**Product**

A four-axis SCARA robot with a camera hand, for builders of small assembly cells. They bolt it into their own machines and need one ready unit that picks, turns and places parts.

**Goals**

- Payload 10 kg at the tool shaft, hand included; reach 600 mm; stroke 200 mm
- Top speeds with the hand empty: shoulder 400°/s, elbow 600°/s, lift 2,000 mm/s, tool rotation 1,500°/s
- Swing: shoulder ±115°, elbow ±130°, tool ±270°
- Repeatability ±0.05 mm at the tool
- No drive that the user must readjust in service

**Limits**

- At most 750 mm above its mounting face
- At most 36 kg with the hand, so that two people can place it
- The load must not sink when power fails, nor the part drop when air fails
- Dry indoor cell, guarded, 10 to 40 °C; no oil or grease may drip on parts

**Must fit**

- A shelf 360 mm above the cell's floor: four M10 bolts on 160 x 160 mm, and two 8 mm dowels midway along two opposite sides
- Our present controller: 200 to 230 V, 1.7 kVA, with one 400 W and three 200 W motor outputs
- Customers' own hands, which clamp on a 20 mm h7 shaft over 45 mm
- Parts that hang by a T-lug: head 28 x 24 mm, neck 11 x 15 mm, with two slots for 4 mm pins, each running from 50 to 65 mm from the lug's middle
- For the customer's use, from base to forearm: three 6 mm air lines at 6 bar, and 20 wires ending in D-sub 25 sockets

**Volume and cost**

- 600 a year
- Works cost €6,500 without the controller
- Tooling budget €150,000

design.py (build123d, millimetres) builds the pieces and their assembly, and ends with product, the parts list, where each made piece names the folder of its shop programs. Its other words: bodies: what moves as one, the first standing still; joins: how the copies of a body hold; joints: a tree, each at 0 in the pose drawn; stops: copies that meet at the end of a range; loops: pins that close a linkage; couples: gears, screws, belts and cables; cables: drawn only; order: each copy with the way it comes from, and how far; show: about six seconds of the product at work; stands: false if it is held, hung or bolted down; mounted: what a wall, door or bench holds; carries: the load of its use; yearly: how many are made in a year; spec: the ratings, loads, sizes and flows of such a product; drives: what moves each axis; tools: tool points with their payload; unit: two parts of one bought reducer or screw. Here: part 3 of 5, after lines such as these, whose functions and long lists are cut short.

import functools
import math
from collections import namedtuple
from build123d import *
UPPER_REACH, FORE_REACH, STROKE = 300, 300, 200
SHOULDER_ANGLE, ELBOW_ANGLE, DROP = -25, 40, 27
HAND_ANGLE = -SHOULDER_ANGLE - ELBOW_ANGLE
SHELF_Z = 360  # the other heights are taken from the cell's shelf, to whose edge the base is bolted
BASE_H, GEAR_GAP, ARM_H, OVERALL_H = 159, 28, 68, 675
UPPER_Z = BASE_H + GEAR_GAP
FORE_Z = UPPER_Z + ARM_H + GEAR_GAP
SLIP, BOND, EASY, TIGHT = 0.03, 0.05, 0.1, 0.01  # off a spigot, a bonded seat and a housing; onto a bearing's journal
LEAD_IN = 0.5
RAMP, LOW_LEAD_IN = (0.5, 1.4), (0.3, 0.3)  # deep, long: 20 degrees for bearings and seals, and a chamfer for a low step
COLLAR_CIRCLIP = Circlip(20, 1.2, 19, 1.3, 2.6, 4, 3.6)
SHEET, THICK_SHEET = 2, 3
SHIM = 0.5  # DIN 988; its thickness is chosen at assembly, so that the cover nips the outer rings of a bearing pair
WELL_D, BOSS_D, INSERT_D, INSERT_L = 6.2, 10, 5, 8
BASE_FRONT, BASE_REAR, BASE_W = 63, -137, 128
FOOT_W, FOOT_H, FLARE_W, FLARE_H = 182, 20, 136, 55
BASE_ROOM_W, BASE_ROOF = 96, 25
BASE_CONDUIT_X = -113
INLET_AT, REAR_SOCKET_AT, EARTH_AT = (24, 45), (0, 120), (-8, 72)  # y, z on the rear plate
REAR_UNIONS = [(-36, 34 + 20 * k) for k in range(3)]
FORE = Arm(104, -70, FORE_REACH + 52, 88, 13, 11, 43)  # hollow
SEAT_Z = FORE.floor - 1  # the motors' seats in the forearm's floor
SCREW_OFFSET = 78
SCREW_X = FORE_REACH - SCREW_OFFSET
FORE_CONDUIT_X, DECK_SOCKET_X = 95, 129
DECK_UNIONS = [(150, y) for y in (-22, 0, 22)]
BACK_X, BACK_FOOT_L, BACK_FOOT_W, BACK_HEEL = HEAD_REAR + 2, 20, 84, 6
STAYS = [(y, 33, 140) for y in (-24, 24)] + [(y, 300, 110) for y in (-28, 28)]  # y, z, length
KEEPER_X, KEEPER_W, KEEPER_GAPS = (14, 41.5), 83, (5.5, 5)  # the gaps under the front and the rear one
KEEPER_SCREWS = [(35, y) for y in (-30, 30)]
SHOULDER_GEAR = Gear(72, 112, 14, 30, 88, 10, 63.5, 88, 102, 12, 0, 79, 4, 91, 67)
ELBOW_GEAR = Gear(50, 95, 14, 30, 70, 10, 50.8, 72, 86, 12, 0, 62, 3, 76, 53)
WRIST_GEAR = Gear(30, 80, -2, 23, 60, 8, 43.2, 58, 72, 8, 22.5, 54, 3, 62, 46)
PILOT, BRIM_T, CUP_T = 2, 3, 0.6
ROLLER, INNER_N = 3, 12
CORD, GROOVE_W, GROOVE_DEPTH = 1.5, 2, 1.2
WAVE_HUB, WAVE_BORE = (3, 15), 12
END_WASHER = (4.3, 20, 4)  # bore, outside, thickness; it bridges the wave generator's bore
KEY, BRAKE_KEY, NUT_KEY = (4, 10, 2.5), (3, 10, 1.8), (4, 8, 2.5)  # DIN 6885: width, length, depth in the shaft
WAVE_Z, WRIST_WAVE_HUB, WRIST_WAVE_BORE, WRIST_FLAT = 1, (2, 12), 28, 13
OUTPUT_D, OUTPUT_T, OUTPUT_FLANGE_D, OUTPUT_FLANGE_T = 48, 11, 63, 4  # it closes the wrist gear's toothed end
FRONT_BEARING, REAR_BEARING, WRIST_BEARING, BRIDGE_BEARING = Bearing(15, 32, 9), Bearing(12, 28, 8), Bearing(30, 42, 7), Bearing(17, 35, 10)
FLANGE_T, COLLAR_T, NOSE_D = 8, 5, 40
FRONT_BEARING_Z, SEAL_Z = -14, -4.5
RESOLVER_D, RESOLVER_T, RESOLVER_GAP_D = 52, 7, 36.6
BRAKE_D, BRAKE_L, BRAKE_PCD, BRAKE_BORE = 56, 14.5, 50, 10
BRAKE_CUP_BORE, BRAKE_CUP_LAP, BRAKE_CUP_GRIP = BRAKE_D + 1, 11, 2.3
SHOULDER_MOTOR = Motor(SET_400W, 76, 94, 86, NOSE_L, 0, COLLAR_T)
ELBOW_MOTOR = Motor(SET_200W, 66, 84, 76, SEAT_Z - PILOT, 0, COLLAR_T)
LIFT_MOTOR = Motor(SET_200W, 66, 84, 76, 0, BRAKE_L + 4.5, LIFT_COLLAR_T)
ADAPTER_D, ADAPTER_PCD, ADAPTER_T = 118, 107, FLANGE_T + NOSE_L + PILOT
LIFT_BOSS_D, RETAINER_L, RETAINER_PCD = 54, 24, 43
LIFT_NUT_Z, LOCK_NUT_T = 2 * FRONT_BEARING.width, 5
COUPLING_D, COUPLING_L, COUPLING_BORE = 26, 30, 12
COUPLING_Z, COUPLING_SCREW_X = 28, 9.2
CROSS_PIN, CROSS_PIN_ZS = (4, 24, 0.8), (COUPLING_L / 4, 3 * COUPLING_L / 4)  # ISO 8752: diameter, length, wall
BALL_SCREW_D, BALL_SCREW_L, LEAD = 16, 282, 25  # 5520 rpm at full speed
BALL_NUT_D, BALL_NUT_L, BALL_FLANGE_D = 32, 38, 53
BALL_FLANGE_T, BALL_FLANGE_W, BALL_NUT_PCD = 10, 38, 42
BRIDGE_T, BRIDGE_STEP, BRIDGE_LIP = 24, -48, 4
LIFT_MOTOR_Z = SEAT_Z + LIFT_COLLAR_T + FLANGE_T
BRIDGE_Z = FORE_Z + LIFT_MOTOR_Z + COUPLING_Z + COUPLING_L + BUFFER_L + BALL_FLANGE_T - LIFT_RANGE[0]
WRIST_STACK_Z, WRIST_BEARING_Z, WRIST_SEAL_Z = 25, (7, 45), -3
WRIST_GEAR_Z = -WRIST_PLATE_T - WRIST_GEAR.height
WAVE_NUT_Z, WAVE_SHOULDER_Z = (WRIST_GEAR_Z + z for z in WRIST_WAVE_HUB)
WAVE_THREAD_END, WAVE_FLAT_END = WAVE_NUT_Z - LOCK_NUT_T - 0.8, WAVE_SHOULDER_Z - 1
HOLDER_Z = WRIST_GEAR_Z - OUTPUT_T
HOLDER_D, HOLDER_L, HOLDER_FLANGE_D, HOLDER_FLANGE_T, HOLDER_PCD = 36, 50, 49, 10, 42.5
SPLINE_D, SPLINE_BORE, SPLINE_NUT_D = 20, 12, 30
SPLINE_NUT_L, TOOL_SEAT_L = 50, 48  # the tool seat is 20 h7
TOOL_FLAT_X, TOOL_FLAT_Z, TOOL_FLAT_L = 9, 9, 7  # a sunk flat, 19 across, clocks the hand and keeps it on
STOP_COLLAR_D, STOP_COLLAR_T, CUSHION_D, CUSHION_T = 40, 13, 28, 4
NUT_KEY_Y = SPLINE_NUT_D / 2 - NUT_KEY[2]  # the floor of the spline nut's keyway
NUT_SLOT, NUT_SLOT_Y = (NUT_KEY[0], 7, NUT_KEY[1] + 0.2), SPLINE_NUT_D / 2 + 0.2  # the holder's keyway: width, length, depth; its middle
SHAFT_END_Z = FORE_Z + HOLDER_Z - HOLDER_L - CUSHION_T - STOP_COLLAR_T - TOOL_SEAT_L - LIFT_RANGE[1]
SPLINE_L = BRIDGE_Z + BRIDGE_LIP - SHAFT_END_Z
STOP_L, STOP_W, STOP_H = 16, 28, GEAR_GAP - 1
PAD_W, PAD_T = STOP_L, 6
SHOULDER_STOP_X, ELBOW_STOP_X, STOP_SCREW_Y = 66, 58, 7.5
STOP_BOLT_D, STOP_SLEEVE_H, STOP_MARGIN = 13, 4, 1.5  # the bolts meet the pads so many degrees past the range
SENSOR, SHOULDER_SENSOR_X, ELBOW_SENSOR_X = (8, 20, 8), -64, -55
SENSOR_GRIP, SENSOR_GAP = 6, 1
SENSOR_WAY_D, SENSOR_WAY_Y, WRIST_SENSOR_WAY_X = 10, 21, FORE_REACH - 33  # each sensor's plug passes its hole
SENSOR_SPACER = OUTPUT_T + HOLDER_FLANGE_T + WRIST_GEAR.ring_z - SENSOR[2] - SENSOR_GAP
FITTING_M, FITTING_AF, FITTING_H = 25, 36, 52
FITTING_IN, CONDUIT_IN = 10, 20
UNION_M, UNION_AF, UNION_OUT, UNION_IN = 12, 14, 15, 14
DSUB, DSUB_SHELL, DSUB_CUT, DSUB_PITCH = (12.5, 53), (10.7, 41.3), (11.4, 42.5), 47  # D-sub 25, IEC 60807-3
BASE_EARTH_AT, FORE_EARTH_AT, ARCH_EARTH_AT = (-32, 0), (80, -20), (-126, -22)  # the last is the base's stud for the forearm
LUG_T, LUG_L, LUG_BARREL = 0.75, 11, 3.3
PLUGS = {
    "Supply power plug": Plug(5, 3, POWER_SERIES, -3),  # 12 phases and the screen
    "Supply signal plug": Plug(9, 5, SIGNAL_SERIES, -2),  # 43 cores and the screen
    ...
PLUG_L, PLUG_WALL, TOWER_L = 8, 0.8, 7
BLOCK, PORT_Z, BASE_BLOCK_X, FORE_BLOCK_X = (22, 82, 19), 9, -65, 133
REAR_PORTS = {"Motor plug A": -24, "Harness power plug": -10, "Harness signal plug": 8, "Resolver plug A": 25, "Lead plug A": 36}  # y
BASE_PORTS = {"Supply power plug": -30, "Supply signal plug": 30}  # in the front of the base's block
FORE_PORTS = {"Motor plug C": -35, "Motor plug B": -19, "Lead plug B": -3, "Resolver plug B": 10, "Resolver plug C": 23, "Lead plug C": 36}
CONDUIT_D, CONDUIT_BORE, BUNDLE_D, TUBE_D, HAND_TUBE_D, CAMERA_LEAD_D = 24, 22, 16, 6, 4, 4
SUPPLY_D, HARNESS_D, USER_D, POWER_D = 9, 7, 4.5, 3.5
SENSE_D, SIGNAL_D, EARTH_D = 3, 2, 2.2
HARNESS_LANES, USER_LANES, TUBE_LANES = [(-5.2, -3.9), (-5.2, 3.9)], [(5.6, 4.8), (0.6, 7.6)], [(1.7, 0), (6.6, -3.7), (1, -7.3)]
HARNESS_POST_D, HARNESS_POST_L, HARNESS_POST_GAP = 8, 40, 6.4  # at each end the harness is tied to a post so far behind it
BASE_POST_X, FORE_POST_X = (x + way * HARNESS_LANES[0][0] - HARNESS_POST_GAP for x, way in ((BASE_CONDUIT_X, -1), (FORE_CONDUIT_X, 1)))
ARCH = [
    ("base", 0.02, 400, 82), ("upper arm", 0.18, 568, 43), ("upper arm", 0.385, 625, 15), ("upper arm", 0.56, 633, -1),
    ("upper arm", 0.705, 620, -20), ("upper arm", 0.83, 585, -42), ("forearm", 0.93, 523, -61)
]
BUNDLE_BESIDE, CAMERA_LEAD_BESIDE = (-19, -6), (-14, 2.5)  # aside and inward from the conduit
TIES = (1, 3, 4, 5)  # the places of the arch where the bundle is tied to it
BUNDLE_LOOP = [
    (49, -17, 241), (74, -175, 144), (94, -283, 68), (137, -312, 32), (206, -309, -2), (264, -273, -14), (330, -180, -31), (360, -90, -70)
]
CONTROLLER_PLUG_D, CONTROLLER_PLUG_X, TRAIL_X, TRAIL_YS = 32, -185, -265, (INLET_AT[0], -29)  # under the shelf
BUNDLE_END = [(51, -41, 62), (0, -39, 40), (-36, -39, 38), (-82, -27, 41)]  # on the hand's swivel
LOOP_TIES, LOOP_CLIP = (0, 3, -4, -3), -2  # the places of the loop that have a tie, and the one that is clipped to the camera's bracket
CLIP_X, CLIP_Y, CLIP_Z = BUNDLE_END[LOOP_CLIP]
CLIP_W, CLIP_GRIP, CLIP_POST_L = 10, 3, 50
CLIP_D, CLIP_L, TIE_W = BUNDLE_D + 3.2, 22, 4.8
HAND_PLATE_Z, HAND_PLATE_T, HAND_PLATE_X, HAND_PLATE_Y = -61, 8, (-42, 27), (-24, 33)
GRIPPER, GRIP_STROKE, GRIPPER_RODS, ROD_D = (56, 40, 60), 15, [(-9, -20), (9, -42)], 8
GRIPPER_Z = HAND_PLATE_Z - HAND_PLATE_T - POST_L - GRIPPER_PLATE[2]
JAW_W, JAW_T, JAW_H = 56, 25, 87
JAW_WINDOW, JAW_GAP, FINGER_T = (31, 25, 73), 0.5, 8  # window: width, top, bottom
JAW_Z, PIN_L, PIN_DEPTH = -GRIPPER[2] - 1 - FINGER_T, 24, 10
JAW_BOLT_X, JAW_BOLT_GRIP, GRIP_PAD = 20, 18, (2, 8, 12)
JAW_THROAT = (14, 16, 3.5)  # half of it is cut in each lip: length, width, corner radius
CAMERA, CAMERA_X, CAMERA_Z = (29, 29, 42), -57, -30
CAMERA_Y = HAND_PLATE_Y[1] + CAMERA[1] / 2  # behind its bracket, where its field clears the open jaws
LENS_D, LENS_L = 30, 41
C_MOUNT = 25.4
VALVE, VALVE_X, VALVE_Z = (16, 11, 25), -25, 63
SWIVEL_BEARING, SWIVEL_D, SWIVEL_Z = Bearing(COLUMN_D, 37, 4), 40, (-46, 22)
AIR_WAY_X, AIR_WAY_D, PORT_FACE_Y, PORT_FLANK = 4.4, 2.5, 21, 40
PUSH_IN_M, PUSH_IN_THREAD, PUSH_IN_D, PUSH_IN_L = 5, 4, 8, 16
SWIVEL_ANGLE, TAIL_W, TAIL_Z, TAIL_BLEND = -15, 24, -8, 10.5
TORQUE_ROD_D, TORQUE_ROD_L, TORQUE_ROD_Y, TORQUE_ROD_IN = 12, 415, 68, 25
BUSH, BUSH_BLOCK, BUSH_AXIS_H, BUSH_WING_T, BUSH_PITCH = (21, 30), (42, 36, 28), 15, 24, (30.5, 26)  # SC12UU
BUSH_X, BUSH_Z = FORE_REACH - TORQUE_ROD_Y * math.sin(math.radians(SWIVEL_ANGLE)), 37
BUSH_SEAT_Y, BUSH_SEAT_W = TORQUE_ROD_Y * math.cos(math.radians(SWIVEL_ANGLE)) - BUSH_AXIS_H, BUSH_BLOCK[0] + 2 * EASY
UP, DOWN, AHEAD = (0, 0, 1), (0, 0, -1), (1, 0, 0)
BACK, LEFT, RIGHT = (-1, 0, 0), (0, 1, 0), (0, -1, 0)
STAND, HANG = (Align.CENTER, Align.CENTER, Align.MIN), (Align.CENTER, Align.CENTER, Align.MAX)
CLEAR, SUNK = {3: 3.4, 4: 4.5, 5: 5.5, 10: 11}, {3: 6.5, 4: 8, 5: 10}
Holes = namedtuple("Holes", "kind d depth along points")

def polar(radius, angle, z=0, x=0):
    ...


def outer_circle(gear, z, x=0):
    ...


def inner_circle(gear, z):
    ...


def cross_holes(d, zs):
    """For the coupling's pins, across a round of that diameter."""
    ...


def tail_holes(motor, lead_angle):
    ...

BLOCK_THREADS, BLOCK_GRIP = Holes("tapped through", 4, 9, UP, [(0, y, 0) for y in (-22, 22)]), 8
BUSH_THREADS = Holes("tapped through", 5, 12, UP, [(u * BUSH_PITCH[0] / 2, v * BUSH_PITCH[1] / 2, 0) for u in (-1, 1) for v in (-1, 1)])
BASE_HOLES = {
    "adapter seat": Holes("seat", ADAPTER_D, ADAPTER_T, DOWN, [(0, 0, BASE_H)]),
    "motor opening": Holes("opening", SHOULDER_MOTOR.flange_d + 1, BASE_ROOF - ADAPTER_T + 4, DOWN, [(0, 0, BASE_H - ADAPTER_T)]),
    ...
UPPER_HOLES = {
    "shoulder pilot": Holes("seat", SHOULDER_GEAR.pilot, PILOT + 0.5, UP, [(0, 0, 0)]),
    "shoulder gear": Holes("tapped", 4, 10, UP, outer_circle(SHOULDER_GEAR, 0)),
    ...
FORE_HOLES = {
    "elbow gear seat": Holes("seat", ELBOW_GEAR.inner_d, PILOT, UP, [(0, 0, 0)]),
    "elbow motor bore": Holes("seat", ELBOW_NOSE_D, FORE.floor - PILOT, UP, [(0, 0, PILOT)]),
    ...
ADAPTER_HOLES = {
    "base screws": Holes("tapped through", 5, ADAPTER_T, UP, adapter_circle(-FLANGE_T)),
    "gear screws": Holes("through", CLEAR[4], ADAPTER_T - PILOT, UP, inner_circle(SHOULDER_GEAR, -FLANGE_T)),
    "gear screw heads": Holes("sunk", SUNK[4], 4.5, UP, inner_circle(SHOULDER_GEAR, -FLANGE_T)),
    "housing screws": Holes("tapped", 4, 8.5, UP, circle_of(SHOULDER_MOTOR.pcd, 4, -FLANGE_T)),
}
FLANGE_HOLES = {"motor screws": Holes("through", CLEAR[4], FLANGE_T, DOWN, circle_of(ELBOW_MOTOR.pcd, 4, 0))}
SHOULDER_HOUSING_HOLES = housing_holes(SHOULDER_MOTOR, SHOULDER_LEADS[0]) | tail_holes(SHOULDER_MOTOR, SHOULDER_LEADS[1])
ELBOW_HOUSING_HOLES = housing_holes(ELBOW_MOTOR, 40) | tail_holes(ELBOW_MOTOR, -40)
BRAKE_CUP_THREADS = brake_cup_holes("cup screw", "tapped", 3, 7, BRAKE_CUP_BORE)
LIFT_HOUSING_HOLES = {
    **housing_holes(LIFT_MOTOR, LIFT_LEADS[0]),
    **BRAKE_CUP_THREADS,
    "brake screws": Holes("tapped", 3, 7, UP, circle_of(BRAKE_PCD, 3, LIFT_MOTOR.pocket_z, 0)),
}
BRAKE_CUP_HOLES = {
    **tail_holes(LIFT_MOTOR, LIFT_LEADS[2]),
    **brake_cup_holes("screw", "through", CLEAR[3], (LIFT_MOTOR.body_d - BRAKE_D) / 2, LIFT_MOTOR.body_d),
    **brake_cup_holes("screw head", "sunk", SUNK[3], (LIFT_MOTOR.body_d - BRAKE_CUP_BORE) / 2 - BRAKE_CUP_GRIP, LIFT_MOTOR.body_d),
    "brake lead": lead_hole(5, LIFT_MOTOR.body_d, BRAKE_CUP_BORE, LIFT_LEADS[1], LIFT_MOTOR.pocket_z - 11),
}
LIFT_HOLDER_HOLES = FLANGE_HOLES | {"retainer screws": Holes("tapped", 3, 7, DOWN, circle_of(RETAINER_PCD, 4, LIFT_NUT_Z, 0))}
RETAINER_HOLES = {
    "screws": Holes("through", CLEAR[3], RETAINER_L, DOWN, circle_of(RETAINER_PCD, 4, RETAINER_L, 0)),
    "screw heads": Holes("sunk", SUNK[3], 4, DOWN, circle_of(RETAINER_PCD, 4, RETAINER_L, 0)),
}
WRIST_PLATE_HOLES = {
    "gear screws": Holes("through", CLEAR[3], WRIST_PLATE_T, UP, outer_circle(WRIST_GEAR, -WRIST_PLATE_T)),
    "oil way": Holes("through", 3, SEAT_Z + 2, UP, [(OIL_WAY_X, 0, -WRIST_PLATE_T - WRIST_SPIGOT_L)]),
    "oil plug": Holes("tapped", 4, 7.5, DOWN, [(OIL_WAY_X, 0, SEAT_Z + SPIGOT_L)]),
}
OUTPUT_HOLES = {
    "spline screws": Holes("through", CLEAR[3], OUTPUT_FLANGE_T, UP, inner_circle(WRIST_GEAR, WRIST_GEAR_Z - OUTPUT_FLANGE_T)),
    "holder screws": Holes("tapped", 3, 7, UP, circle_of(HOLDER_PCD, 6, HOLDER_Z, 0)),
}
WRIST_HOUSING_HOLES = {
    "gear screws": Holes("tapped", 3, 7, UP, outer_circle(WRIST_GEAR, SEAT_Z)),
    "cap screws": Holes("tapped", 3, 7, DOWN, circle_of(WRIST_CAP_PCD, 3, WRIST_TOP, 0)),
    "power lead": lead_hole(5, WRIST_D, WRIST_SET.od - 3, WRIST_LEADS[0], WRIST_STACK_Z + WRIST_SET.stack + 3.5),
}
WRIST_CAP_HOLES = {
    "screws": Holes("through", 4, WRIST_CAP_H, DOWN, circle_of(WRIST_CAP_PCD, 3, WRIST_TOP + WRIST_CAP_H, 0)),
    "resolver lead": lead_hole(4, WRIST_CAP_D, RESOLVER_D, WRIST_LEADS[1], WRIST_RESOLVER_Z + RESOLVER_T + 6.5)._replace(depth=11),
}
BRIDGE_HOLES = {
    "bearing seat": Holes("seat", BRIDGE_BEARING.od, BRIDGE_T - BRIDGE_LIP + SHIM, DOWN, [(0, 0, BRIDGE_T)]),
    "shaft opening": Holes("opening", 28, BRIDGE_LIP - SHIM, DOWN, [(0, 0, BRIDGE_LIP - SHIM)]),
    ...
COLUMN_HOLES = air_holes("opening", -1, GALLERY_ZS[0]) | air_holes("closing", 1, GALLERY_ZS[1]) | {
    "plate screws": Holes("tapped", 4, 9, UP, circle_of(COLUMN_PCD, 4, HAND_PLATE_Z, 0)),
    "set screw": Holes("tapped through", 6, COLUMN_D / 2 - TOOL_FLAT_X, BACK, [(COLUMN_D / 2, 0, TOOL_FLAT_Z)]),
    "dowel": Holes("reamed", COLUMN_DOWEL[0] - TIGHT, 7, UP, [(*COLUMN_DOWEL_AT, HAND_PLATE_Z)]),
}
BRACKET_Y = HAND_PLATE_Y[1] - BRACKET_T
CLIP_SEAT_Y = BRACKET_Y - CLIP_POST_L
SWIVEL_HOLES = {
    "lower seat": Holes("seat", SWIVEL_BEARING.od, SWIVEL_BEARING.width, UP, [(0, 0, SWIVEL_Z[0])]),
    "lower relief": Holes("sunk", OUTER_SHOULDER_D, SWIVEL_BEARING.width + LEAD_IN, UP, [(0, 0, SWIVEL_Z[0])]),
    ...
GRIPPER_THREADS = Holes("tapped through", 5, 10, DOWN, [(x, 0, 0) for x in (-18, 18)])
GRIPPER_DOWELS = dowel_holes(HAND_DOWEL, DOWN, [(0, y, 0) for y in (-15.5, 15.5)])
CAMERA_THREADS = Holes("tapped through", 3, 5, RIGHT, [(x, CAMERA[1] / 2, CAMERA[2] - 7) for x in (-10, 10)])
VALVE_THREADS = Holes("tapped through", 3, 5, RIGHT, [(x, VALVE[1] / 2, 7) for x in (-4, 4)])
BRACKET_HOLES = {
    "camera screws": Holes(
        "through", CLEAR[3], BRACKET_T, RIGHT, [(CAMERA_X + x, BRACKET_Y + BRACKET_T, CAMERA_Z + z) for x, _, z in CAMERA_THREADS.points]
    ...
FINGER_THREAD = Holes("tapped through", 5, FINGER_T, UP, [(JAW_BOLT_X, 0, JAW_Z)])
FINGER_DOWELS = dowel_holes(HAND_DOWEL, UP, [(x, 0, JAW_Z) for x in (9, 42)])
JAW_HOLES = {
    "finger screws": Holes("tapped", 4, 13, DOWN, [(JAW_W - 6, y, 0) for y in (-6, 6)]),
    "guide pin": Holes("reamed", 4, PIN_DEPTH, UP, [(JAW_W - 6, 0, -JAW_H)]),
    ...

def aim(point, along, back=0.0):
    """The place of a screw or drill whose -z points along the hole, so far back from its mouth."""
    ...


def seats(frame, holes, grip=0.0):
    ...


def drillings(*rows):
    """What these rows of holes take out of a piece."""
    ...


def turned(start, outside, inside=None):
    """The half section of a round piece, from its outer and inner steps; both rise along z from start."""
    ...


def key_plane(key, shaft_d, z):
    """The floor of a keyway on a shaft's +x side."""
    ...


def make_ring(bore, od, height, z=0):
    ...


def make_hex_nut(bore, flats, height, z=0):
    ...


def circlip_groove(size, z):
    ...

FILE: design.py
def make_lock_nut(bore, od):
    """DIN 981."""
    with BuildPart() as nut:
        revolve(turned(0, [(od - 5, 1, 0), (od, LOCK_NUT_T)], [(bore, LOCK_NUT_T, 0)]), Axis.Z)
        with PolarLocations(od / 2, 4):
            Box(4, 4, LOCK_NUT_T, align=STAND, mode=Mode.SUBTRACT)
    return nut.part


def race_d(bearing):
    return bearing.bore + 0.32 * (bearing.od - bearing.bore)


def make_inner_ring(bearing):
    return make_ring(bearing.bore, race_d(bearing), bearing.width)


def make_outer_ring(bearing):
    """With its balls and shields."""
    with BuildPart() as ring:
        add(make_ring(bearing.od - 0.3 * (bearing.od - bearing.bore), bearing.od, bearing.width))
        add(make_ring(race_d(bearing) + 0.06, bearing.od - 1, bearing.width - 0.6, 0.3))
    return ring.part


def make_shim(bearing):
    return make_ring(bearing.od - 10 + 2 * SLIP, bearing.od, SHIM)


def make_lip_seal(seal):
    """The lip is drawn 0.1 into its shaft."""
    r, room, w = seal.bore / 2, (seal.od - seal.bore) / 2, seal.width
    with BuildPart() as ring:
        with BuildSketch(Plane.XZ):
            corners = [
                (0.25, 0), (1, 0), (1, 1), (0.72, 1), (0.72, 0.28), (0.42, 0.28),
                (0.42, 0.95), (0.22, 0.95), (-0.1 / room, 0.72), (0.22, 0.28)
            ]
            Polygon(*[(r + a * room, b * w) for a, b in corners], align=None)
        revolve(axis=Axis.Z)
    return ring.part


def make_wave_washer(outside, inside, sheet, high):
    wave = (high - sheet) / 2
    rims = [
        Edge.make_spline([polar(d / 2, a, wave * (1 + math.cos(math.radians(3 * a)))) for a in range(0, 360, 10)], periodic=True)
        for d in (inside, outside)
    ]
    with BuildPart() as washer:
        extrude(Face.make_surface_from_curves(*rims), amount=sheet, dir=UP)
    return washer.part


def make_o_ring(bore):
    with BuildPart() as ring:
        Torus((bore + CORD) / 2, CORD / 2)
    return ring.part


def o_ring_groove(bore, z):
    return make_ring(bore + CORD - GROOVE_W, bore + CORD + GROOVE_W, GROOVE_DEPTH, z)


def make_stator(size):
    with BuildPart() as stack:
        add(make_ring(size.gap_d, size.od - BOND, size.stack))
        with PolarLocations(size.gap_d / 2, 18):
            Box(2.4, 1.2, size.stack, align=STAND, mode=Mode.SUBTRACT)  # slot mouths
    return stack.part


def make_windings(size):
    with BuildPart() as coils:
        for z in (-size.turns, size.stack):
            revolve(turned(z, [(size.od - 4, z + size.turns, 1.4)], [(size.gap_d + 2.6, z + size.turns, 1.4)]), Axis.Z)
        with Locations((0, 0, -size.turns), (0, 0, size.stack + size.turns)), PolarLocations((size.od + size.gap_d) / 4, 18):
            Box(12, 1, size.turns * 1.5, mode=Mode.SUBTRACT)  # between the coils
    return coils.part


def make_rotor(size):
    outer = size.gap_d / 2 - 0.6
    with BuildPart() as rotor:
        add(make_ring(size.bore, 2 * outer, size.stack + 4, -2))
        with Locations((0, 0, -2)), PolarLocations(outer, 10):
            Box(4.8, 0.5, size.stack + 4, align=STAND, mode=Mode.SUBTRACT)  # between the magnets
    return rotor.part


def make_resolver_stator():
    with BuildPart() as stator:
        add(make_ring(RESOLVER_GAP_D, RESOLVER_D - BOND, RESOLVER_T))
        with PolarLocations(RESOLVER_GAP_D / 2, 12):
            Box(9, 2, RESOLVER_T, align=STAND, mode=Mode.SUBTRACT)  # between the wound poles
    return stator.part


def make_resolver_rotor(bore):
    return make_ring(bore, RESOLVER_GAP_D - 0.8, RESOLVER_T)


def make_brake_body():
    """Friction flange, three sleeves, armature and coil body."""
    with BuildPart() as body:
        add(make_ring(19, BRAKE_D, 2))
        add(make_ring(19, BRAKE_D - 1, 2, 5))
        add(make_ring(19, BRAKE_D, BRAKE_L - 7, 7))
        with PolarLocations(BRAKE_PCD / 2, 3):
            Cylinder(2.5, BRAKE_L, align=STAND)
            Hole(3.2 / 2)
    return body.part

def keyway(key, bore):
    with BuildPart() as slot:
        Box(bore / 2 + key[0] - key[2] + 0.2, key[0], 60, align=(Align.MIN, Align.CENTER, Align.CENTER))
    return slot.part


def make_brake_disc():
    """Drawn released."""
    with BuildPart() as disc:
        revolve(turned(0.5, [(17, 2 + EASY, 0), (BRAKE_PCD - 6, 5 - EASY, 0), (17, 11.5)], [(BRAKE_BORE, 11.5)]), Axis.Z)
        add(keyway(BRAKE_KEY, BRAKE_BORE), mode=Mode.SUBTRACT)
    return disc.part


def spline_threads(gear):
    return Holes("tapped through", gear.m, gear.teeth, UP, inner_circle(gear, 0))


def make_circular_spline(gear):
    with BuildPart() as spline:
        revolve(turned(0, [(gear.inner_d - SLIP, gear.teeth)], [(gear.cup + 0.1, gear.teeth, 0)]), Axis.Z)
        add([o_ring_groove(gear.inner_seal, 0), *drillings(spline_threads(gear))], mode=Mode.SUBTRACT)
    return spline.part


def roller_track(gear, play=0.0):
    with BuildPart() as track:
        with BuildSketch(Plane.XZ), Locations((gear.inner_d / 2, (max(gear.teeth, gear.ring_z) + gear.height - BRIM_T) / 2 - 0.2)):
            RegularPolygon(ROLLER + play, 4)
        revolve(axis=Axis.Z)
    return track.part


def make_roller_inner_ring(gear):
    with BuildPart() as ring:
        add(make_ring(gear.cup + 4, gear.inner_d - SLIP, gear.height - BRIM_T - 0.4 - gear.teeth, gear.teeth))
        add(roller_track(gear))
    return ring.part


WRIST_SENSOR_THREAD = Holes("tapped through", 3, 7, UP, [(0, WRIST_GEAR.outer_pcd / 2, WRIST_GEAR.ring_z)])


def ring_screw_holes(gear):
    return Holes("through", CLEAR[gear.m], gear.height - gear.ring_z, UP, outer_circle(gear, gear.ring_z))


def make_roller_outer_ring(gear):
    top = gear.height - BRIM_T
    with BuildPart() as ring:
        revolve(turned(gear.ring_z, [(gear.od, top)], [(gear.inner_d + 0.6, top, 0)]), Axis.Z)
        add([roller_track(gear, 0.04), *drillings(ring_screw_holes(gear))], mode=Mode.SUBTRACT)
        if gear is WRIST_GEAR:
            add(drillings(WRIST_SENSOR_THREAD), mode=Mode.SUBTRACT)
            with Locations((0, 0, PILOT + 0.5)):
                Cylinder(OUTPUT_FLANGE_D / 2 + 0.5, OUTPUT_T, align=HANG, mode=Mode.SUBTRACT)
    return ring.part


def make_flexspline(gear):
    """A thin hat, whose brim thickens into a flange with a pilot; the wrist's is centred by the flange's bore."""
    cup, low, top, rim = gear.cup / 2, gear.height - BRIM_T, gear.height, gear.pilot / 2 - SLIP / 2
    pilot = [(rim, top), (rim, top + PILOT - LEAD_IN), (rim - LEAD_IN, top + PILOT), (rim - 2.5, top + PILOT)]
    if gear is WRIST_GEAR:
        pilot = [(gear.pilot / 2, top)]
    with BuildPart() as hat:
        with BuildSketch(Plane.XZ):
            Polygon(
                (cup - CUP_T, 1), (cup, 1), (cup, low), (gear.od / 2, low), (gear.od / 2, top),
                *pilot, (pilot[-1][0], low + CUP_T), (cup - CUP_T, low + CUP_T), align=None,
            )
        revolve(axis=Axis.Z)
        add([o_ring_groove(gear.outer_seal, top - GROOVE_DEPTH), *drillings(ring_screw_holes(gear))], mode=Mode.SUBTRACT)
    return hat.part


def make_wave_generator(gear):
    # The oval cam with its thin ball bearing is drawn round
    rim, (face, end) = gear.cup - 2 * CUP_T - 0.1, WRIST_WAVE_HUB if gear is WRIST_GEAR else (WAVE_Z, WAVE_HUB[1])
    with BuildPart() as cam:
        if gear is WRIST_GEAR:
            revolve(turned(face, [(rim, gear.teeth), (33, end)], [(WRIST_WAVE_BORE, end, 0)]), Axis.Z)
            with Locations((WRIST_FLAT + SLIP, 0, face)):
                Box(1.5, 12, WAVE_FLAT_END - WAVE_NUT_Z - 0.5, align=(Align.MIN, Align.CENTER, Align.MIN))
        else:
            revolve(turned(face, [(rim, gear.teeth), (24, end)], [(NOSE_D, WAVE_HUB[0]), (WAVE_BORE, end, 0.3)]), Axis.Z)
            add(keyway(KEY, WAVE_BORE), mode=Mode.SUBTRACT)
        add(make_ring(rim - 7, rim - 2.5, 1.5, face), mode=Mode.SUBTRACT)  # between the bearing's rings
    return cam.part


COUPLING_THREADS = Holes("tapped through", 3, 9, RIGHT, [(COUPLING_SCREW_X, -0.5, z + off) for z in CROSS_PIN_ZS for off in (-3.5, 3.5)])
COUPLING_PIN_HOLES = cross_holes(COUPLING_D, CROSS_PIN_ZS)


def make_coupling():
    """The shafts butt inside it. Two screws clamp each without play, and a cross pin of 11 kN carries it if the clamp slips."""
    with BuildPart() as sleeve:
        revolve(turned(0, [(COUPLING_D, COUPLING_L)], [(COUPLING_BORE, COUPLING_L)]), Axis.Z)
        Box(COUPLING_D, 1, COUPLING_L, align=(Align.MIN, Align.CENTER, Align.MIN), mode=Mode.SUBTRACT)
        add(drillings(COUPLING_THREADS._replace(depth=COUPLING_D / 2), COUPLING_PIN_HOLES), mode=Mode.SUBTRACT)
        with Locations(*seats(Pos(), COUPLING_THREADS, 3)):
            Cylinder(3, COUPLING_D / 2, align=STAND, mode=Mode.SUBTRACT)
            Cylinder(CLEAR[3] / 2, 3, align=HANG, mode=Mode.SUBTRACT)
    return sleeve.part


def make_ball_screw():
    with BuildPart() as screw:
        revolve(turned(-COUPLING_L / 2, [(COUPLING_BORE, 0), (BALL_SCREW_D, BALL_SCREW_L)]), Axis.Z)
        add(drillings(cross_holes(COUPLING_BORE, [CROSS_PIN_ZS[1] - COUPLING_L])), mode=Mode.SUBTRACT)
    return screw.part


def make_ball_nut():
    top = BALL_NUT_L - BALL_FLANGE_T
    with BuildPart() as nut:
        revolve(turned(-BALL_FLANGE_T, [(BALL_FLANGE_D, 0), (BALL_NUT_D - SLIP, top)], [(BALL_SCREW_D + 0.1, top, 0)]), Axis.Z)
        Box(BALL_FLANGE_D, BALL_FLANGE_W, 2 * BALL_NUT_L, mode=Mode.INTERSECT)
        with Locations((SCREW_OFFSET, 0, 0)), Locations(*BRIDGE_HOLES["nut screws"].points):
            Hole(CLEAR[4] / 2)
    return nut.part


JOURNAL_L, TRACK_R, TRACK_PCD = 29, 1.5, 20.6


def make_spline_shaft():
    top = SPLINE_L + JOURNAL_L
    with BuildPart() as shaft:
        revolve(turned(0, [(SPLINE_D, SPLINE_L), (BRIDGE_BEARING.bore, top)], [(SPLINE_BORE, top)]), Axis.Z)
        with Locations((0, 0, SPLINE_L)), PolarLocations(TRACK_PCD / 2, 4, 45):
            Cylinder(TRACK_R, SPLINE_L - TOOL_SEAT_L - STOP_COLLAR_T - CUSHION_T, align=HANG, mode=Mode.SUBTRACT)
        add(circlip_groove(COLLAR_CIRCLIP, TOOL_SEAT_L - COLLAR_CIRCLIP.t), mode=Mode.SUBTRACT)
        with Locations((0, 0, TOOL_FLAT_Z)), PolarLocations(TOOL_FLAT_X, 1, HAND_ANGLE):
            Box(SPLINE_D, SPLINE_D, TOOL_FLAT_L, align=(Align.MIN, Align.CENTER, Align.CENTER), mode=Mode.SUBTRACT)
    return shaft.part


def make_spline_nut():
    with BuildPart() as nut:
        revolve(turned(-SPLINE_NUT_L, [(SPLINE_NUT_D - SLIP, 0)], [(SPLINE_D + 0.1, 0, 0)]), Axis.Z)
        with PolarLocations(TRACK_PCD / 2, 4, 45):
            Cylinder(TRACK_R - SLIP, SPLINE_NUT_L, align=HANG)  # the rows of balls
        with Locations((0, NUT_KEY_Y, 0)):
            Box(NUT_KEY[0], NUT_KEY[0], 20, align=(Align.CENTER, Align.MIN, Align.MAX), mode=Mode.SUBTRACT)  # keyway
    return nut.part


def make_grommet(bore, hole, length):
    return make_ring(bore, hole + 0.2, length, 0.4 - length)


def make_pad(*size):
    with BuildPart() as pad:
        Box(*size, align=HANG)
    return pad.part


def make_home_sensor():
    with BuildPart() as sensor:
        Box(*SENSOR, align=STAND)
        chamfer(sensor.edges().filter_by(Axis.Z), 1)
        with Locations((0, 0, SENSOR[2])):
            CounterBoreHole(3.2 / 2, WELL_D / 2, SENSOR[2] - SENSOR_GRIP)
    return sensor.part


def make_conduit_fitting():
    outside = [(FITTING_M, 0), (31, 12), (FITTING_AF - 1, 41, 4), (27, FITTING_H)]
    with BuildPart() as fitting:
        revolve(turned(-FITTING_IN, outside, [(21.5, FITTING_H - CONDUIT_IN - 1), (CONDUIT_D + 0.5, FITTING_H)]), Axis.Z)
        add([make_hex_nut(24, FITTING_AF, 9), make_hex_nut(24, FITTING_AF, 21, 13)])
    return fitting.part


def make_controller_plug(code):
    """Cable clamp, shell and coupling ring. Two grooves in its nose, so many degrees apart, key it to its own socket."""
    with BuildPart() as plug:
        revolve(
            turned(0, [(CONTROLLER_PLUG_D - 5, 14), (CONTROLLER_PLUG_D - 3, 34), (CONTROLLER_PLUG_D, 56), (CONTROLLER_PLUG_D - 8, 64)]),
            Axis.Z
        )
        with Locations((0, 0, 64)), PolarLocations(CONTROLLER_PLUG_D / 2 - 4, 2, angular_range=code, endpoint=True):
            Box(3, 3, 8, align=HANG, mode=Mode.SUBTRACT)
    return plug.part


def make_air_union():
    with BuildPart() as union:
        revolve(
            turned(-UNION_IN, [(UNION_M, UNION_OUT - 3), (8, UNION_OUT - 2), (11, UNION_OUT, 0.3)], [(TUBE_D + 0.2, UNION_OUT, 0)]), Axis.Z
        )
        add(make_hex_nut(8, UNION_AF, 4))
    return union.part


def make_user_socket():
    with BuildPart() as socket:
        with BuildSketch():
            RectangleRounded(*DSUB, 1.5)
            with GridLocations(0, DSUB_PITCH, 1, 2):
                Circle(3.2 / 2, mode=Mode.SUBTRACT)
        extrude(amount=1)
        with BuildSketch() as shell:
            Trapezoid(39, 8, 80, rotation=90)
            fillet(shell.vertices(), 2)
        extrude(amount=7)
        with BuildSketch():
            RectangleRounded(*DSUB_SHELL, 2)
        extrude(amount=-8)
        with Locations(*[(1.4 * (-1) ** k, 1.38 * (k - 12), 7) for k in range(25)]):
            Box(1, 1, 4, align=HANG, mode=Mode.SUBTRACT)
    return socket.part


@functools.cache
def make_plug(name):
    """Its nose points to -x. The latch on its back catches in the port, and lets go when it is pressed."""
    columns, rows, (pitch, tower, _), rib = PLUGS[name]
    width, height = ((count - 1) * pitch + tower for count in (columns, rows))
    with BuildPart() as plug:
        with BuildSketch(Plane.YZ):
            with GridLocations(pitch, pitch, columns, rows):
                Rectangle(tower, tower)
            with Locations((width / 2, rib)):
                Rectangle(2 * PLUG_WALL, 1)
        extrude(amount=-TOWER_L)
        Box(PLUG_L, width + 2 * PLUG_WALL, height + 2 * PLUG_WALL, align=(Align.MIN, Align.CENTER, Align.CENTER))
        with BuildSketch(Plane.XZ), Locations((0, height / 2 + PLUG_WALL)):
            Polygon((PLUG_L, 0), (PLUG_L, 1.3), (-2, 1.3), (-2, 1.7), (-4, 1.1), (-4, 0.6), (PLUG_L - 2, 0.6), (PLUG_L - 2, 0), align=None)
        extrude(amount=1.2, both=True)
    return plug.part


def ports(front):
    """The plug and the place of each port of a block: the rear ones, then these front ones."""
    return [
        (name, Pos(end * BLOCK[0] / 2, y, PORT_Z) * Rot(0, 0, 90 - 90 * end))
        for end, row in ((-1, REAR_PORTS), (1, front)) for name, y in row.items()
    ]


def make_connector_block(front):
    with BuildPart() as block:
        Box(*BLOCK, align=STAND)
        add([place * make_plug(name) for name, place in ports(front)] + drillings(BLOCK_THREADS), mode=Mode.SUBTRACT)
    return block.part


def make_earth_lug():
    with BuildPart() as lug:
        with BuildSketch():
            Circle(4)
            Rectangle(7, 2.8, align=(Align.MIN, Align.CENTER))
            Circle(4.3 / 2, mode=Mode.SUBTRACT)
        extrude(amount=LUG_T)
        with BuildSketch(Plane.YZ.offset(LUG_L)), Locations((0, LUG_BARREL / 2 + EASY)):
            Circle(LUG_BARREL / 2)
            Circle(LUG_BARREL / 2 - LUG_T, mode=Mode.SUBTRACT)
        extrude(amount=-4.8)
    return lug.part


def make_bundle_clip():
    """Its foot stands on z = 0, and the bundle lies along y."""
    height = CLIP_SEAT_Y - CLIP_Y
    with BuildPart() as clip:
        with BuildSketch(Plane.XZ), Locations((0, height)):
            Circle(CLIP_D / 2)
            Circle(BUNDLE_D / 2 - 0.4, mode=Mode.SUBTRACT)
            Rectangle(0.7 * BUNDLE_D, BUNDLE_D, align=(Align.CENTER, Align.MIN), mode=Mode.SUBTRACT)
        extrude(amount=CLIP_L / 2, both=True)
        Cylinder(CLIP_W / 2 - 0.2, height - BUNDLE_D / 2 + 0.3, align=STAND)
        with Locations((0, 0, height)):
            CounterBoreHole(CLEAR[4] / 2, SUNK[4] / 2, height - CLIP_GRIP)
    return clip.part


def make_cable_tie(thick, thin):
    """Round the thicker of two things at the origin, and the thinner beside it on +x."""
    apart = (thick + thin) / 2
    touch = math.degrees(math.acos((thick - thin) / 2 / apart))
    with BuildPart() as tie:
        with BuildSketch():
            for grow, mode in ((0.9, Mode.ADD), (-0.4, Mode.SUBTRACT)):
                big, small = thick / 2 + grow, thin / 2 + grow
                corners = [polar(big, -touch), polar(small, -touch, x=apart), polar(small, touch, x=apart), polar(big, touch)]
                Circle(big, mode=mode)
                with Locations((apart, 0)):
                    Circle(small, mode=mode)
                Polygon(*[corner[:2] for corner in corners], align=None, mode=mode)
            with Locations((apart + thin / 2 + 2.7, 0)):
                Rectangle(5, 7)
        extrude(amount=TIE_W / 2, both=True)
    return tie.part


def make_harness_tie():
    """Round the post at the origin, and the harness's two cables ahead of it."""
    with BuildSketch() as middles:
        Polygon(((HARNESS_D - HARNESS_POST_D) / 2, 0), *[(HARNESS_POST_GAP, y) for _, y in HARNESS_LANES], align=None)
    with BuildPart() as tie:
        with BuildSketch():
            for grow, mode in ((0.9, Mode.ADD), (-0.4, Mode.SUBTRACT)):
                offset(middles.sketch, HARNESS_D / 2 + grow, mode=mode)
            with Locations((-HARNESS_POST_D / 2 - 2.7, 0)):
                Rectangle(5, 7)
        extrude(amount=TIE_W / 2, both=True)
    return tie.part


def make_clip_tie():
    with BuildPart() as tie:
        add(make_ring(CLIP_D - 0.2, CLIP_D + 2.2, TIE_W, -TIE_W / 2))
        with Locations((CLIP_D / 2 + 2.8, 0, 0)):
            Box(4.5, 6, TIE_W)
    return tie.part


PISTON_D, PISTON_X = 14, (-6, 2)


def make_gripper_body():
    with BuildPart() as body:
        Box(*GRIPPER, align=HANG)
        chamfer(body.edges().filter_by(Axis.X), 1.5)
        with PolarLocations(0, 2), Locations(*[aim((0, y, z), BACK) for y, z in GRIPPER_RODS]):
            Cylinder(ROD_D / 2 + SLIP, GRIPPER[0], mode=Mode.SUBTRACT)
            with Locations((0, 0, PISTON_X[0])):
                Cylinder(PISTON_D / 2 + SLIP, PISTON_X[1] - PISTON_X[0] + GRIP_STROKE, align=STAND, mode=Mode.SUBTRACT)
        with Locations(*[(x, GRIPPER[1] / 2, -10) for x in (-8, 8)]):  # air elbows
            Box(9, 22, 9, align=(Align.CENTER, Align.MIN, Align.CENTER))
        add(drillings(GRIPPER_THREADS, GRIPPER_DOWELS), mode=Mode.SUBTRACT)
    return body.part


def make_gripper_finger():
    """Two piston rods with their nuts, an end plate and a foot for the jaw."""
    foot, top, inner, outer = JAW_Z + FINGER_T, -13, 35, 42
    with BuildPart() as finger:
        with BuildSketch(Plane.XZ):
            Polygon(
                (JAW_GAP, JAW_Z), (JAW_W, JAW_Z), (JAW_W, foot), (outer, foot),
                (outer, top), (inner, top), (inner, foot), (JAW_GAP, foot), align=None
            )
        extrude(amount=16, both=True)
        with Locations(*[aim((0, y, z), BACK) for y, z in GRIPPER_RODS]):
            add(revolve(turned(-26, [(ROD_D, PISTON_X[0]), (PISTON_D, PISTON_X[1]), (ROD_D, inner), (6, 46)]), Axis.Z, mode=Mode.PRIVATE))
        with BuildSketch(Plane.YZ.offset(outer)), Locations(*GRIPPER_RODS):
            RegularPolygon(5, 6, major_radius=False)
        extrude(amount=3.2)
        with Locations(*[(x, y, foot) for x, y, _ in JAW_HOLES["finger screws"].points]):
            Hole(CLEAR[4] / 2, FINGER_T)
        add(drillings(FINGER_THREAD, FINGER_DOWELS), mode=Mode.SUBTRACT)
    return finger.part


def make_camera():
    """With its C-mount thread, 1 inch x 32, and its socket on top."""
    with BuildPart() as camera:
        Box(*CAMERA, align=STAND)
        chamfer(camera.edges().filter_by(Axis.Z), 1.5)
        Cylinder(6, CAMERA[2] + 6, align=STAND)
        Cylinder(C_MOUNT / 2, 6, align=STAND, mode=Mode.SUBTRACT)
        add(drillings(CAMERA_THREADS), mode=Mode.SUBTRACT)
    return camera.part


def make_lens():
    with BuildPart() as lens:
        revolve(
            turned(
                -LENS_L,
                [(LENS_D - 1, -27), (LENS_D - 3, -25), (LENS_D, -16), (LENS_D - 3, -14), (LENS_D, -3), (LENS_D - 2, 0), (C_MOUNT, 4)]
            ), Axis.Z
        )
        with Locations((0, 0, -LENS_L)):
            Cylinder(LENS_D / 2 - 3, 3, align=STAND, mode=Mode.SUBTRACT)
    return lens.part


def make_valve():
    with BuildPart() as valve:
        Box(*VALVE, align=STAND)
        chamfer(valve.edges().filter_by(Axis.Y), 0.8)
        add(drillings(VALVE_THREADS), mode=Mode.SUBTRACT)
    return valve.part


def make_push_in():
    """Thread, body and release ring. It is driven by the hexagon in its passage."""
    outside = [(PUSH_IN_M, 0), (PUSH_IN_D, PUSH_IN_L - 2.5), (6, PUSH_IN_L - 1.5), (PUSH_IN_D, PUSH_IN_L, 0.3)]
    with BuildPart() as fitting:
        revolve(turned(-PUSH_IN_THREAD, outside), Axis.Z)
        with BuildSketch(Plane.XY.offset(-PUSH_IN_THREAD)):
            RegularPolygon(AIR_WAY_D / 2, 6, major_radius=False)
        extrude(amount=PUSH_IN_L, mode=Mode.SUBTRACT)
        with Locations((0, 0, PUSH_IN_L)):
            Hole(HAND_TUBE_D / 2 + EASY, PUSH_IN_L - 2)
    return fitting.part


def make_torque_rod():
    with BuildPart() as rod:
        revolve(turned(0, [(TORQUE_ROD_D, TORQUE_ROD_L, RAMP)]), Axis.Z)
    return rod.part


def make_rod_bush():
    """A block with the ball bush in it, along y. M4 screws pass its threads from the far side."""
    (width, length, height), (d, bush_l) = BUSH_BLOCK, BUSH
    side, seal = [(width / 2, 0), (width / 2, BUSH_WING_T), (0.45 * d, BUSH_WING_T), (0.35 * d, height)], 0.3 * d + 0.2 * TORQUE_ROD_D
    with BuildPart() as block:
        with BuildSketch(Plane.XZ):
            Polygon(*side, *[(-x, z) for x, z in side[::-1]], align=None)
        extrude(amount=length / 2, both=True)
        with Locations(aim((0, 0, BUSH_AXIS_H), LEFT)):
            Cylinder(d / 2, length, mode=Mode.SUBTRACT)
            Cylinder(d / 2, bush_l)
            Cylinder(seal, bush_l, mode=Mode.SUBTRACT)
            Cylinder(seal, bush_l - 0.06 * d)
            Cylinder(TORQUE_ROD_D / 2 + 2 * TIGHT, length, mode=Mode.SUBTRACT)
        add(drillings(BUSH_THREADS, BUSH_THREADS._replace(kind="through", d=4.3, depth=height)), mode=Mode.SUBTRACT)
    return block.part


# ======== Places ========

FLIP, ABOUT = Rot(180, 0, 0), Rot(0, 0, 180)
BASE_AT = Pos(0, 0, SHELF_Z)
UPPER_AT = BASE_AT * Rot(0, 0, SHOULDER_ANGLE) * Pos(0, 0, UPPER_Z)
FORE_AT = UPPER_AT * Pos(UPPER_REACH, 0, FORE_Z - UPPER_Z) * Rot(0, 0, ELBOW_ANGLE)
WRIST_AT = FORE_AT * Pos(FORE_REACH, 0, 0)
SHOULDER_MOTOR_AT = BASE_AT * Pos(0, 0, BASE_H - PILOT - SHOULDER_MOTOR.reach)
ELBOW_MOTOR_AT = FORE_AT * Pos(0, 0, SEAT_Z) * FLIP
LIFT_MOTOR_AT = FORE_AT * Pos(SCREW_X, 0, LIFT_MOTOR_Z)
MOTORS = [(SHOULDER_MOTOR_AT, SHOULDER_MOTOR), (ELBOW_MOTOR_AT, ELBOW_MOTOR), (LIFT_MOTOR_AT, LIFT_MOTOR)]
SHOULDER_IN, SHOULDER_OUT = BASE_AT * Pos(0, 0, BASE_H - PILOT), UPPER_AT * Pos(0, 0, -SHOULDER_GEAR.height)
ELBOW_IN, ELBOW_OUT = FORE_AT * Pos(0, 0, PILOT) * FLIP, UPPER_AT * Pos(UPPER_REACH, 0, ARM_H + ELBOW_GEAR.height) * FLIP
WRIST_GEAR_AT, HOLDER_AT = WRIST_AT * Pos(0, 0, WRIST_GEAR_Z), WRIST_AT * Pos(0, 0, HOLDER_Z)
COUPLING_AT = LIFT_MOTOR_AT * Pos(0, 0, COUPLING_Z)
BRAKE_AT = LIFT_MOTOR_AT * Pos(0, 0, LIFT_MOTOR.pocket_z) * FLIP
BRIDGE_AT, QUILL_AT = WRIST_AT * Pos(0, 0, BRIDGE_Z - FORE_Z), WRIST_AT * Pos(0, 0, SHAFT_END_Z - FORE_Z)
HEAD_AT, DECK_AT = WRIST_AT * Pos(0, 0, ARM_H), FORE_AT * Pos(0, 0, ARM_H + SHEET)
REAR_AT = BASE_AT * Plane.YZ.offset(BASE_REAR - SHEET).location
HAND_AT = QUILL_AT * Rot(0, 0, HAND_ANGLE)
COLLAR_AT = HAND_AT * Pos(0, 0, TOOL_SEAT_L) * Rot(0, 0, -90)
HAND_PLATE_AT, GRIPPER_AT = HAND_AT * Pos(0, 0, HAND_PLATE_Z), HAND_AT * Pos(0, 0, GRIPPER_Z)
CLAMP_AT, SWIVEL_AT = HAND_AT * Rot(0, 0, 90), QUILL_AT * Rot(0, 0, SWIVEL_ANGLE)
SWIVEL_BEARINGS = [SWIVEL_AT * Pos(0, 0, z) for z in (SWIVEL_Z[0], SWIVEL_Z[1] - SWIVEL_BEARING.width)]
BUSH_AT = FORE_AT * Plane((BUSH_X, BUSH_SEAT_Y, BUSH_Z), x_dir=AHEAD, z_dir=LEFT).location
PUSH_INS = [seats(HAND_AT, COLUMN_HOLES[f"{way} port"])[0] for way in ("opening", "closing")] + seats(SWIVEL_AT, SWIVEL_HOLES["ports"])
CAMERA_AT = SWIVEL_AT * Pos(CAMERA_X, CAMERA_Y, CAMERA_Z) * ABOUT
VALVE_AT = SWIVEL_AT * Pos(VALVE_X, BRACKET_Y - VALVE[1] / 2, VALVE_Z)
FINGERS = [GRIPPER_AT, GRIPPER_AT * ABOUT]
JAWS = [finger * Pos(0, 0, JAW_Z) for finger in FINGERS]
GRIP_PADS = [at * Pos((JAW_THROAT[0] - GRIP_PAD[0]) / 2, 0, -JAW_WINDOW[2] - 1) for at in JAWS]
STOP_BOLTS = seats(BASE_AT, BASE_HOLES["stop bolts"], STOP_SLEEVE_H) + seats(UPPER_AT, UPPER_HOLES["stop bolts"], STOP_SLEEVE_H)
STOPS = [UPPER_AT * Pos(SHOULDER_STOP_X, 0, 0), FORE_AT * Pos(ELBOW_STOP_X, 0, 0)]
SENSOR_SPACER_AT = WRIST_GEAR_AT * Pos(WRIST_SENSOR_THREAD.points[0]) * Rot(180, 0, 90)
SENSORS = [
    BASE_AT * Pos(SHOULDER_SENSOR_X, 0, BASE_H), FORE_AT * Pos(ELBOW_SENSOR_X, 0, 0) * FLIP, SENSOR_SPACER_AT * Pos(0, 0, SENSOR_SPACER)
]
KEEPERS = [HEAD_AT * Pos(0, 0, gap) * Rot(0, 0, turn) for gap, turn in zip(KEEPER_GAPS, (0, 180))]
KEEPER_EARS = [at * Pos(*point) for at in KEEPERS for point in KEEPER_SCREWS]
FLOOR_LUGS = [BASE_AT * Pos(*BASE_EARTH_AT, FOOT_H), FORE_AT * Pos(*FORE_EARTH_AT, FORE.floor), BASE_AT * Pos(*ARCH_EARTH_AT, FOOT_H)]
EARTH_LUGS = [REAR_AT * Pos(*EARTH_AT, SHEET), REAR_AT * Pos(*EARTH_AT, SHEET + LUG_T) * Rot(0, 0, -90)] + FLOOR_LUGS
HARNESS_POSTS = [BASE_AT * Pos(BASE_POST_X, 0, FOOT_H), FORE_AT * Pos(FORE_POST_X, 0, FORE.floor)]
CLIP_POST_AT = SWIVEL_AT * Plane((CLIP_X, BRACKET_Y, CLIP_Z), x_dir=UP, z_dir=RIGHT).location
CLIP_AT = CLIP_POST_AT * Pos(0, 0, CLIP_POST_L)
CLIP_TIES = [SWIVEL_AT * Plane(BUNDLE_END[LOOP_CLIP], UP, AHEAD).offset(end * (CLIP_L + CLIP_W) / 4).location for end in (-1, 1)]
NUT_KEY_AT = HOLDER_AT * Rot(0, 0, 90) * key_plane(NUT_KEY, SPLINE_NUT_D, NUT_KEY[1] / 2 - NUT_SLOT[2]).location
PADS = [at * aim((0, side * STOP_W / 2, PAD_W / 2 - STOP_H), (0, side, 0)) for at in STOPS for side in (-1, 1)]
BLOCKS = [(BASE_AT * Pos(BASE_BLOCK_X, 0, FOOT_H), BASE_PORTS), (FORE_AT * Pos(FORE_BLOCK_X, 0, FORE.floor), FORE_PORTS)]
HAND_DOWELS = [(SWIVEL_AT, BRACKET_HOLES["dowels"]), (GRIPPER_AT, GRIPPER_DOWELS)] + [(at, FINGER_DOWELS) for at in FINGERS]
FITTINGS = [REAR_AT * Pos(*INLET_AT) * FLIP, DECK_AT * Pos(FORE_CONDUIT_X, 0), BASE_AT * Pos(BASE_CONDUIT_X, 0, BASE_H) * Rot(0, 0, 30)]
UNIONS = [REAR_AT * Pos(*at) * FLIP for at in REAR_UNIONS] + [DECK_AT * Pos(*at) for at in DECK_UNIONS]

SOCKETS = [REAR_AT * Pos(*REAR_SOCKET_AT) * Rot(180, 0, 90), DECK_AT * Pos(DECK_SOCKET_X, 0)]
SOCKET_EARS = [at * Pos(0, side * DSUB_PITCH / 2) for at in SOCKETS for side in (-1, 1)]
STAY_ROOTS = [HEAD_AT * aim((BACK_X + SHEET + length, y, z), AHEAD) for y, z, length in STAYS]
BEHIND_SHEET = Pos(0, 0, -SHEET) * FLIP
SETS_200W = [at * Pos(0, 0, motor.stack_z) for at, motor in MOTORS[1:]]
SET_400W_AT, WRIST_SET_AT = SHOULDER_MOTOR_AT * Pos(0, 0, SHOULDER_MOTOR.stack_z), WRIST_AT * Pos(0, 0, WRIST_STACK_Z)
FRONT_BEARINGS = [at * Pos(0, 0, FRONT_BEARING_Z) for at, _ in MOTORS[:2]]
REAR_BEARINGS = [at * Pos(0, 0, motor.bearing_z) for at, motor in MOTORS]
THRUST_BEARINGS = [LIFT_MOTOR_AT * Pos(0, 0, k * FRONT_BEARING.width) for k in range(2)]
WRIST_BEARINGS = [WRIST_AT * Pos(0, 0, z) for z in WRIST_BEARING_Z]
BRIDGE_BEARINGS = [BRIDGE_AT * Pos(0, 0, BRIDGE_LIP + k * BRIDGE_BEARING.width) for k in range(2)]
RESOLVERS = [at * Pos(0, 0, motor.resolver_z) for at, motor in MOTORS]

CONTROLLER_PLUGS = [aim((CONTROLLER_PLUG_X, y, CONTROLLER_PLUG_D / 2), BACK) for y in TRAIL_YS]
LEAD_WALLS = {
    "Base": (BASE_AT, BASE_HOLES),
    "Forearm": (FORE_AT, FORE_HOLES),
    "Shoulder housing": (SHOULDER_MOTOR_AT, SHOULDER_HOUSING_HOLES),
    "Elbow housing": (ELBOW_MOTOR_AT, ELBOW_HOUSING_HOLES),
    "Lift housing": (LIFT_MOTOR_AT, LIFT_HOUSING_HOLES),
    "Brake cup": (LIFT_MOTOR_AT, BRAKE_CUP_HOLES),
    "Wrist housing": (WRIST_AT, WRIST_HOUSING_HOLES),
    "Wrist cap": (WRIST_AT, WRIST_CAP_HOLES),
}


def lining(row, *walls, proud=0):
    """The piece and the place of each grommet in this row of holes."""
    return [(wall, seat) for wall in walls for seat in seats(LEAD_WALLS[wall][0], LEAD_WALLS[wall][1][row], proud)]


GROMMETS = {  # bore, hole and length; where. The sensors' are slit, and close round a finished lead
    "Power grommet": (
        (3.7, 5, 5), lining("power lead", "Shoulder housing", "Elbow housing", "Lift housing") + lining("brake lead", "Brake cup")
    ),
    "Long power grommet": ((3.7, 5, 11), lining("power lead", "Wrist housing")),
    "Signal grommet": ((SENSE_D, 4, 8), lining("resolver lead", "Elbow housing", "Brake cup")),
    "Long signal grommet": (
        (SENSE_D, 4, 14), lining("resolver lead", "Shoulder housing", proud=1) + lining("resolver lead", "Wrist cap", proud=3.5)
    ),
    "Sensor grommet": ((SIGNAL_D, SENSOR_WAY_D, FORE.floor + 1), lining("sensor leads", "Forearm")),
    "Base grommet": ((SIGNAL_D, SENSOR_WAY_D, BASE_ROOF + 1), lining("sensor lead", "Base")),
}
LININGS = [(f"{name}-{n}", wall, seat) for name, (_, where) in GROMMETS.items() for n, (wall, seat) in enumerate(where, 1)]


def at_each(places, shape):
    return [place * shape for place in places]


def arch_at(share, height, slope):
    """A place on the conduit's arch, with z along it and x toward the inside of its curve."""
    start = Vector(BASE_CONDUIT_X, 0, 0)
    span = FITTINGS[1].position - start
    return BASE_AT * Pos(
        start.X + share * span.X, share * span.Y, height
    ) * Rot(0, 0, math.degrees(math.atan2(span.Y, span.X))) * Rot(0, 90 - slope, 0)


def spot(frame, point=(0, 0, 0)):
    return list((frame * Pos(*point)).position)


def heading(frame, way):
    return list(Vector(spot(frame, way)) - frame.position)


def bundle_loop():
    """From the arch round the quill to the hand: link and place, with z along the bundle and x toward the camera's lead beneath it."""
    loop = [("forearm", spot(FORE_AT, point)) for point in BUNDLE_LOOP] + [("swivel", spot(SWIVEL_AT, point)) for point in BUNDLE_END]
    points = [Vector(spot(arch_at(*ARCH[-2][1:]), BUNDLE_BESIDE[::-1]))] + [Vector(point) for _, point in loop]
    steps = [(b - a).normalized() / (b - a).length for a, b in zip(points, points[1:])]
    ways = [sum(steps[k : k + 2], Vector()).normalized() for k in range(len(loop))]
    ways[LOOP_CLIP] = Vector(heading(SWIVEL_AT, BACK))
    return [(body, Plane(point, way.cross(way.cross(Vector(UP))), way).location) for (body, point), way in zip(loop, ways)]


def dog_at(frame, gear):
    return frame * Pos(-gear.outer_pcd / 2, 0, gear.ring_z - THICK_SHEET)


def ring_screws(frame, gear):
    """The rearmost screw also holds the home dog."""
    return [seat * Pos(0, 0, THICK_SHEET * (k == gear.outer_n // 2)) for k, seat in enumerate(seats(frame, ring_screw_holes(gear)))]


def outer_seal_at(frame, gear):
    return frame * Pos(0, 0, gear.height - GROOVE_DEPTH / 2)


ARCH_TIES = [arch_at(*ARCH[k][1:]) * Rot(0, 0, math.degrees(math.atan2(*BUNDLE_BESIDE))) for k in TIES]
HOLDER_SEATS = seats(WRIST_AT, OUTPUT_HOLES["holder screws"], HOLDER_FLANGE_T)
SHOULDER_SEATS, DOG_SEAT = ring_screws(SHOULDER_OUT, SHOULDER_GEAR), SHOULDER_GEAR.outer_n // 2
# Cap screws are class 12.9, tightened to 2 N m (M3), 4.5 N m (M4) and 8 N m (M5) where they clamp a drive, a stop or the hand.
# Screws, nuts and posts are set with threadlocker; those that bear on plastics have a nylon patch instead, and take 0.2 N m.
# The jaws' laminate bears more: 0.6 N m on their screws and 1 N m on their bolts.
# The threads of the bought gripper take 4.5 N m, those of the camera and the valve 0.6 N m, and the bush's screws 2.5 N m.
SCREWS = {
    "Shoulder ring screw": ("ISO4762 M4x25", SHOULDER_SEATS[:DOG_SEAT] + SHOULDER_SEATS[DOG_SEAT + 1 :]),
    "Shoulder dog screw": ("ISO4762 M4x28", [SHOULDER_SEATS[DOG_SEAT]]),
    "Shoulder spline screw": (
        "ISO4762 M4x16", seats(SHOULDER_MOTOR_AT, ADAPTER_HOLES["gear screws"], -ADAPTER_HOLES["gear screw heads"].depth)
    ),
    "Shoulder motor screw": ("ISO4762 M4x12", seats(SHOULDER_MOTOR_AT, ADAPTER_HOLES["housing screws"], COLLAR_T)),
    "Adapter screw": ("ISO4762 M5x20", seats(SHOULDER_MOTOR_AT, ADAPTER_HOLES["base screws"], BASE_ROOF - ADAPTER_T)),
    "Elbow ring screw": ("ISO4762 M3x25", ring_screws(ELBOW_OUT, ELBOW_GEAR)),
    "Elbow spline screw": ("ISO4762 M3x12", seats(FORE_AT, FORE_HOLES["elbow gear heads"], -FORE_HOLES["elbow gear heads"].depth)),
    "Elbow motor screw": ("ISO4762 M4x20", seats(ELBOW_MOTOR_AT * FLIP, FLANGE_HOLES["motor screws"], FLANGE_T + COLLAR_T)),
    "Lift motor screw": ("ISO4762 M4x25", seats(LIFT_MOTOR_AT, FLANGE_HOLES["motor screws"])),
    "Shaft end screw": ("ISO4762 M4x12", [at * Pos(0, 0, motor.reach + WAVE_HUB[1] + END_WASHER[2]) for at, motor in MOTORS[:2]]),
    "Resolver screw": ("ISO7380 M4x10", [at * Pos(0, 0, -1) * FLIP for at in RESOLVERS]),
    "Lid screw": ("ISO7380 M3x8", [seat for at, motor in MOTORS for seat in seats(at, tail_holes(motor, 0)["lid screws"], SHEET)]),
    "Brake screw": ("ISO4762 M3x20", seats(LIFT_MOTOR_AT, LIFT_HOUSING_HOLES["brake screws"], BRAKE_L)),
    "Brake cup screw": ("ISO7380 M3x8", [seats(LIFT_MOTOR_AT, holes, BRAKE_CUP_GRIP)[0] for holes in BRAKE_CUP_THREADS.values()]),
    "Retainer screw": (
        "ISO4762 M3x25", seats(LIFT_MOTOR_AT, LIFT_HOLDER_HOLES["retainer screws"], RETAINER_L - RETAINER_HOLES["screw heads"].depth)
    ),
    "Coupling screw": ("ISO4762 M3x10", seats(COUPLING_AT, COUPLING_THREADS, 3)),
    "Ball nut screw": ("ISO4762 M4x20", seats(BRIDGE_AT, BRIDGE_HOLES["nut screws"], BALL_FLANGE_T)),
    "Bridge cover screw": ("ISO4762 M3x8", seats(BRIDGE_AT, BRIDGE_HOLES["cover screws"], SHEET)),
    "Wrist ring screw": ("ISO4762 M3x45", seats(WRIST_GEAR_AT, ring_screw_holes(WRIST_GEAR))),
    "Wrist cap screw": ("ISO4762 M3x35", seats(WRIST_AT, WRIST_CAP_HOLES["screws"])),
    "Output screw": ("ISO4762 M3x10", seats(WRIST_AT, OUTPUT_HOLES["spline screws"])),
    "Oil plug": ("ISO4026 M4x6", seats(WRIST_AT, WRIST_PLATE_HOLES["oil plug"])),  # with thread sealant
    "Holder screw": ("ISO4762 M3x16", HOLDER_SEATS[:1] + HOLDER_SEATS[3:]),
    "Wrist dog screw": ("ISO4762 M3x18", [seat * Pos(0, 0, THICK_SHEET) for seat in HOLDER_SEATS[1:3]]),
    "Key screw": ("ISO4026 M4x8", [HOLDER_AT * aim((0, NUT_KEY_Y + NUT_KEY[0], -HOLDER_FLANGE_T / 2), RIGHT, 8)]),
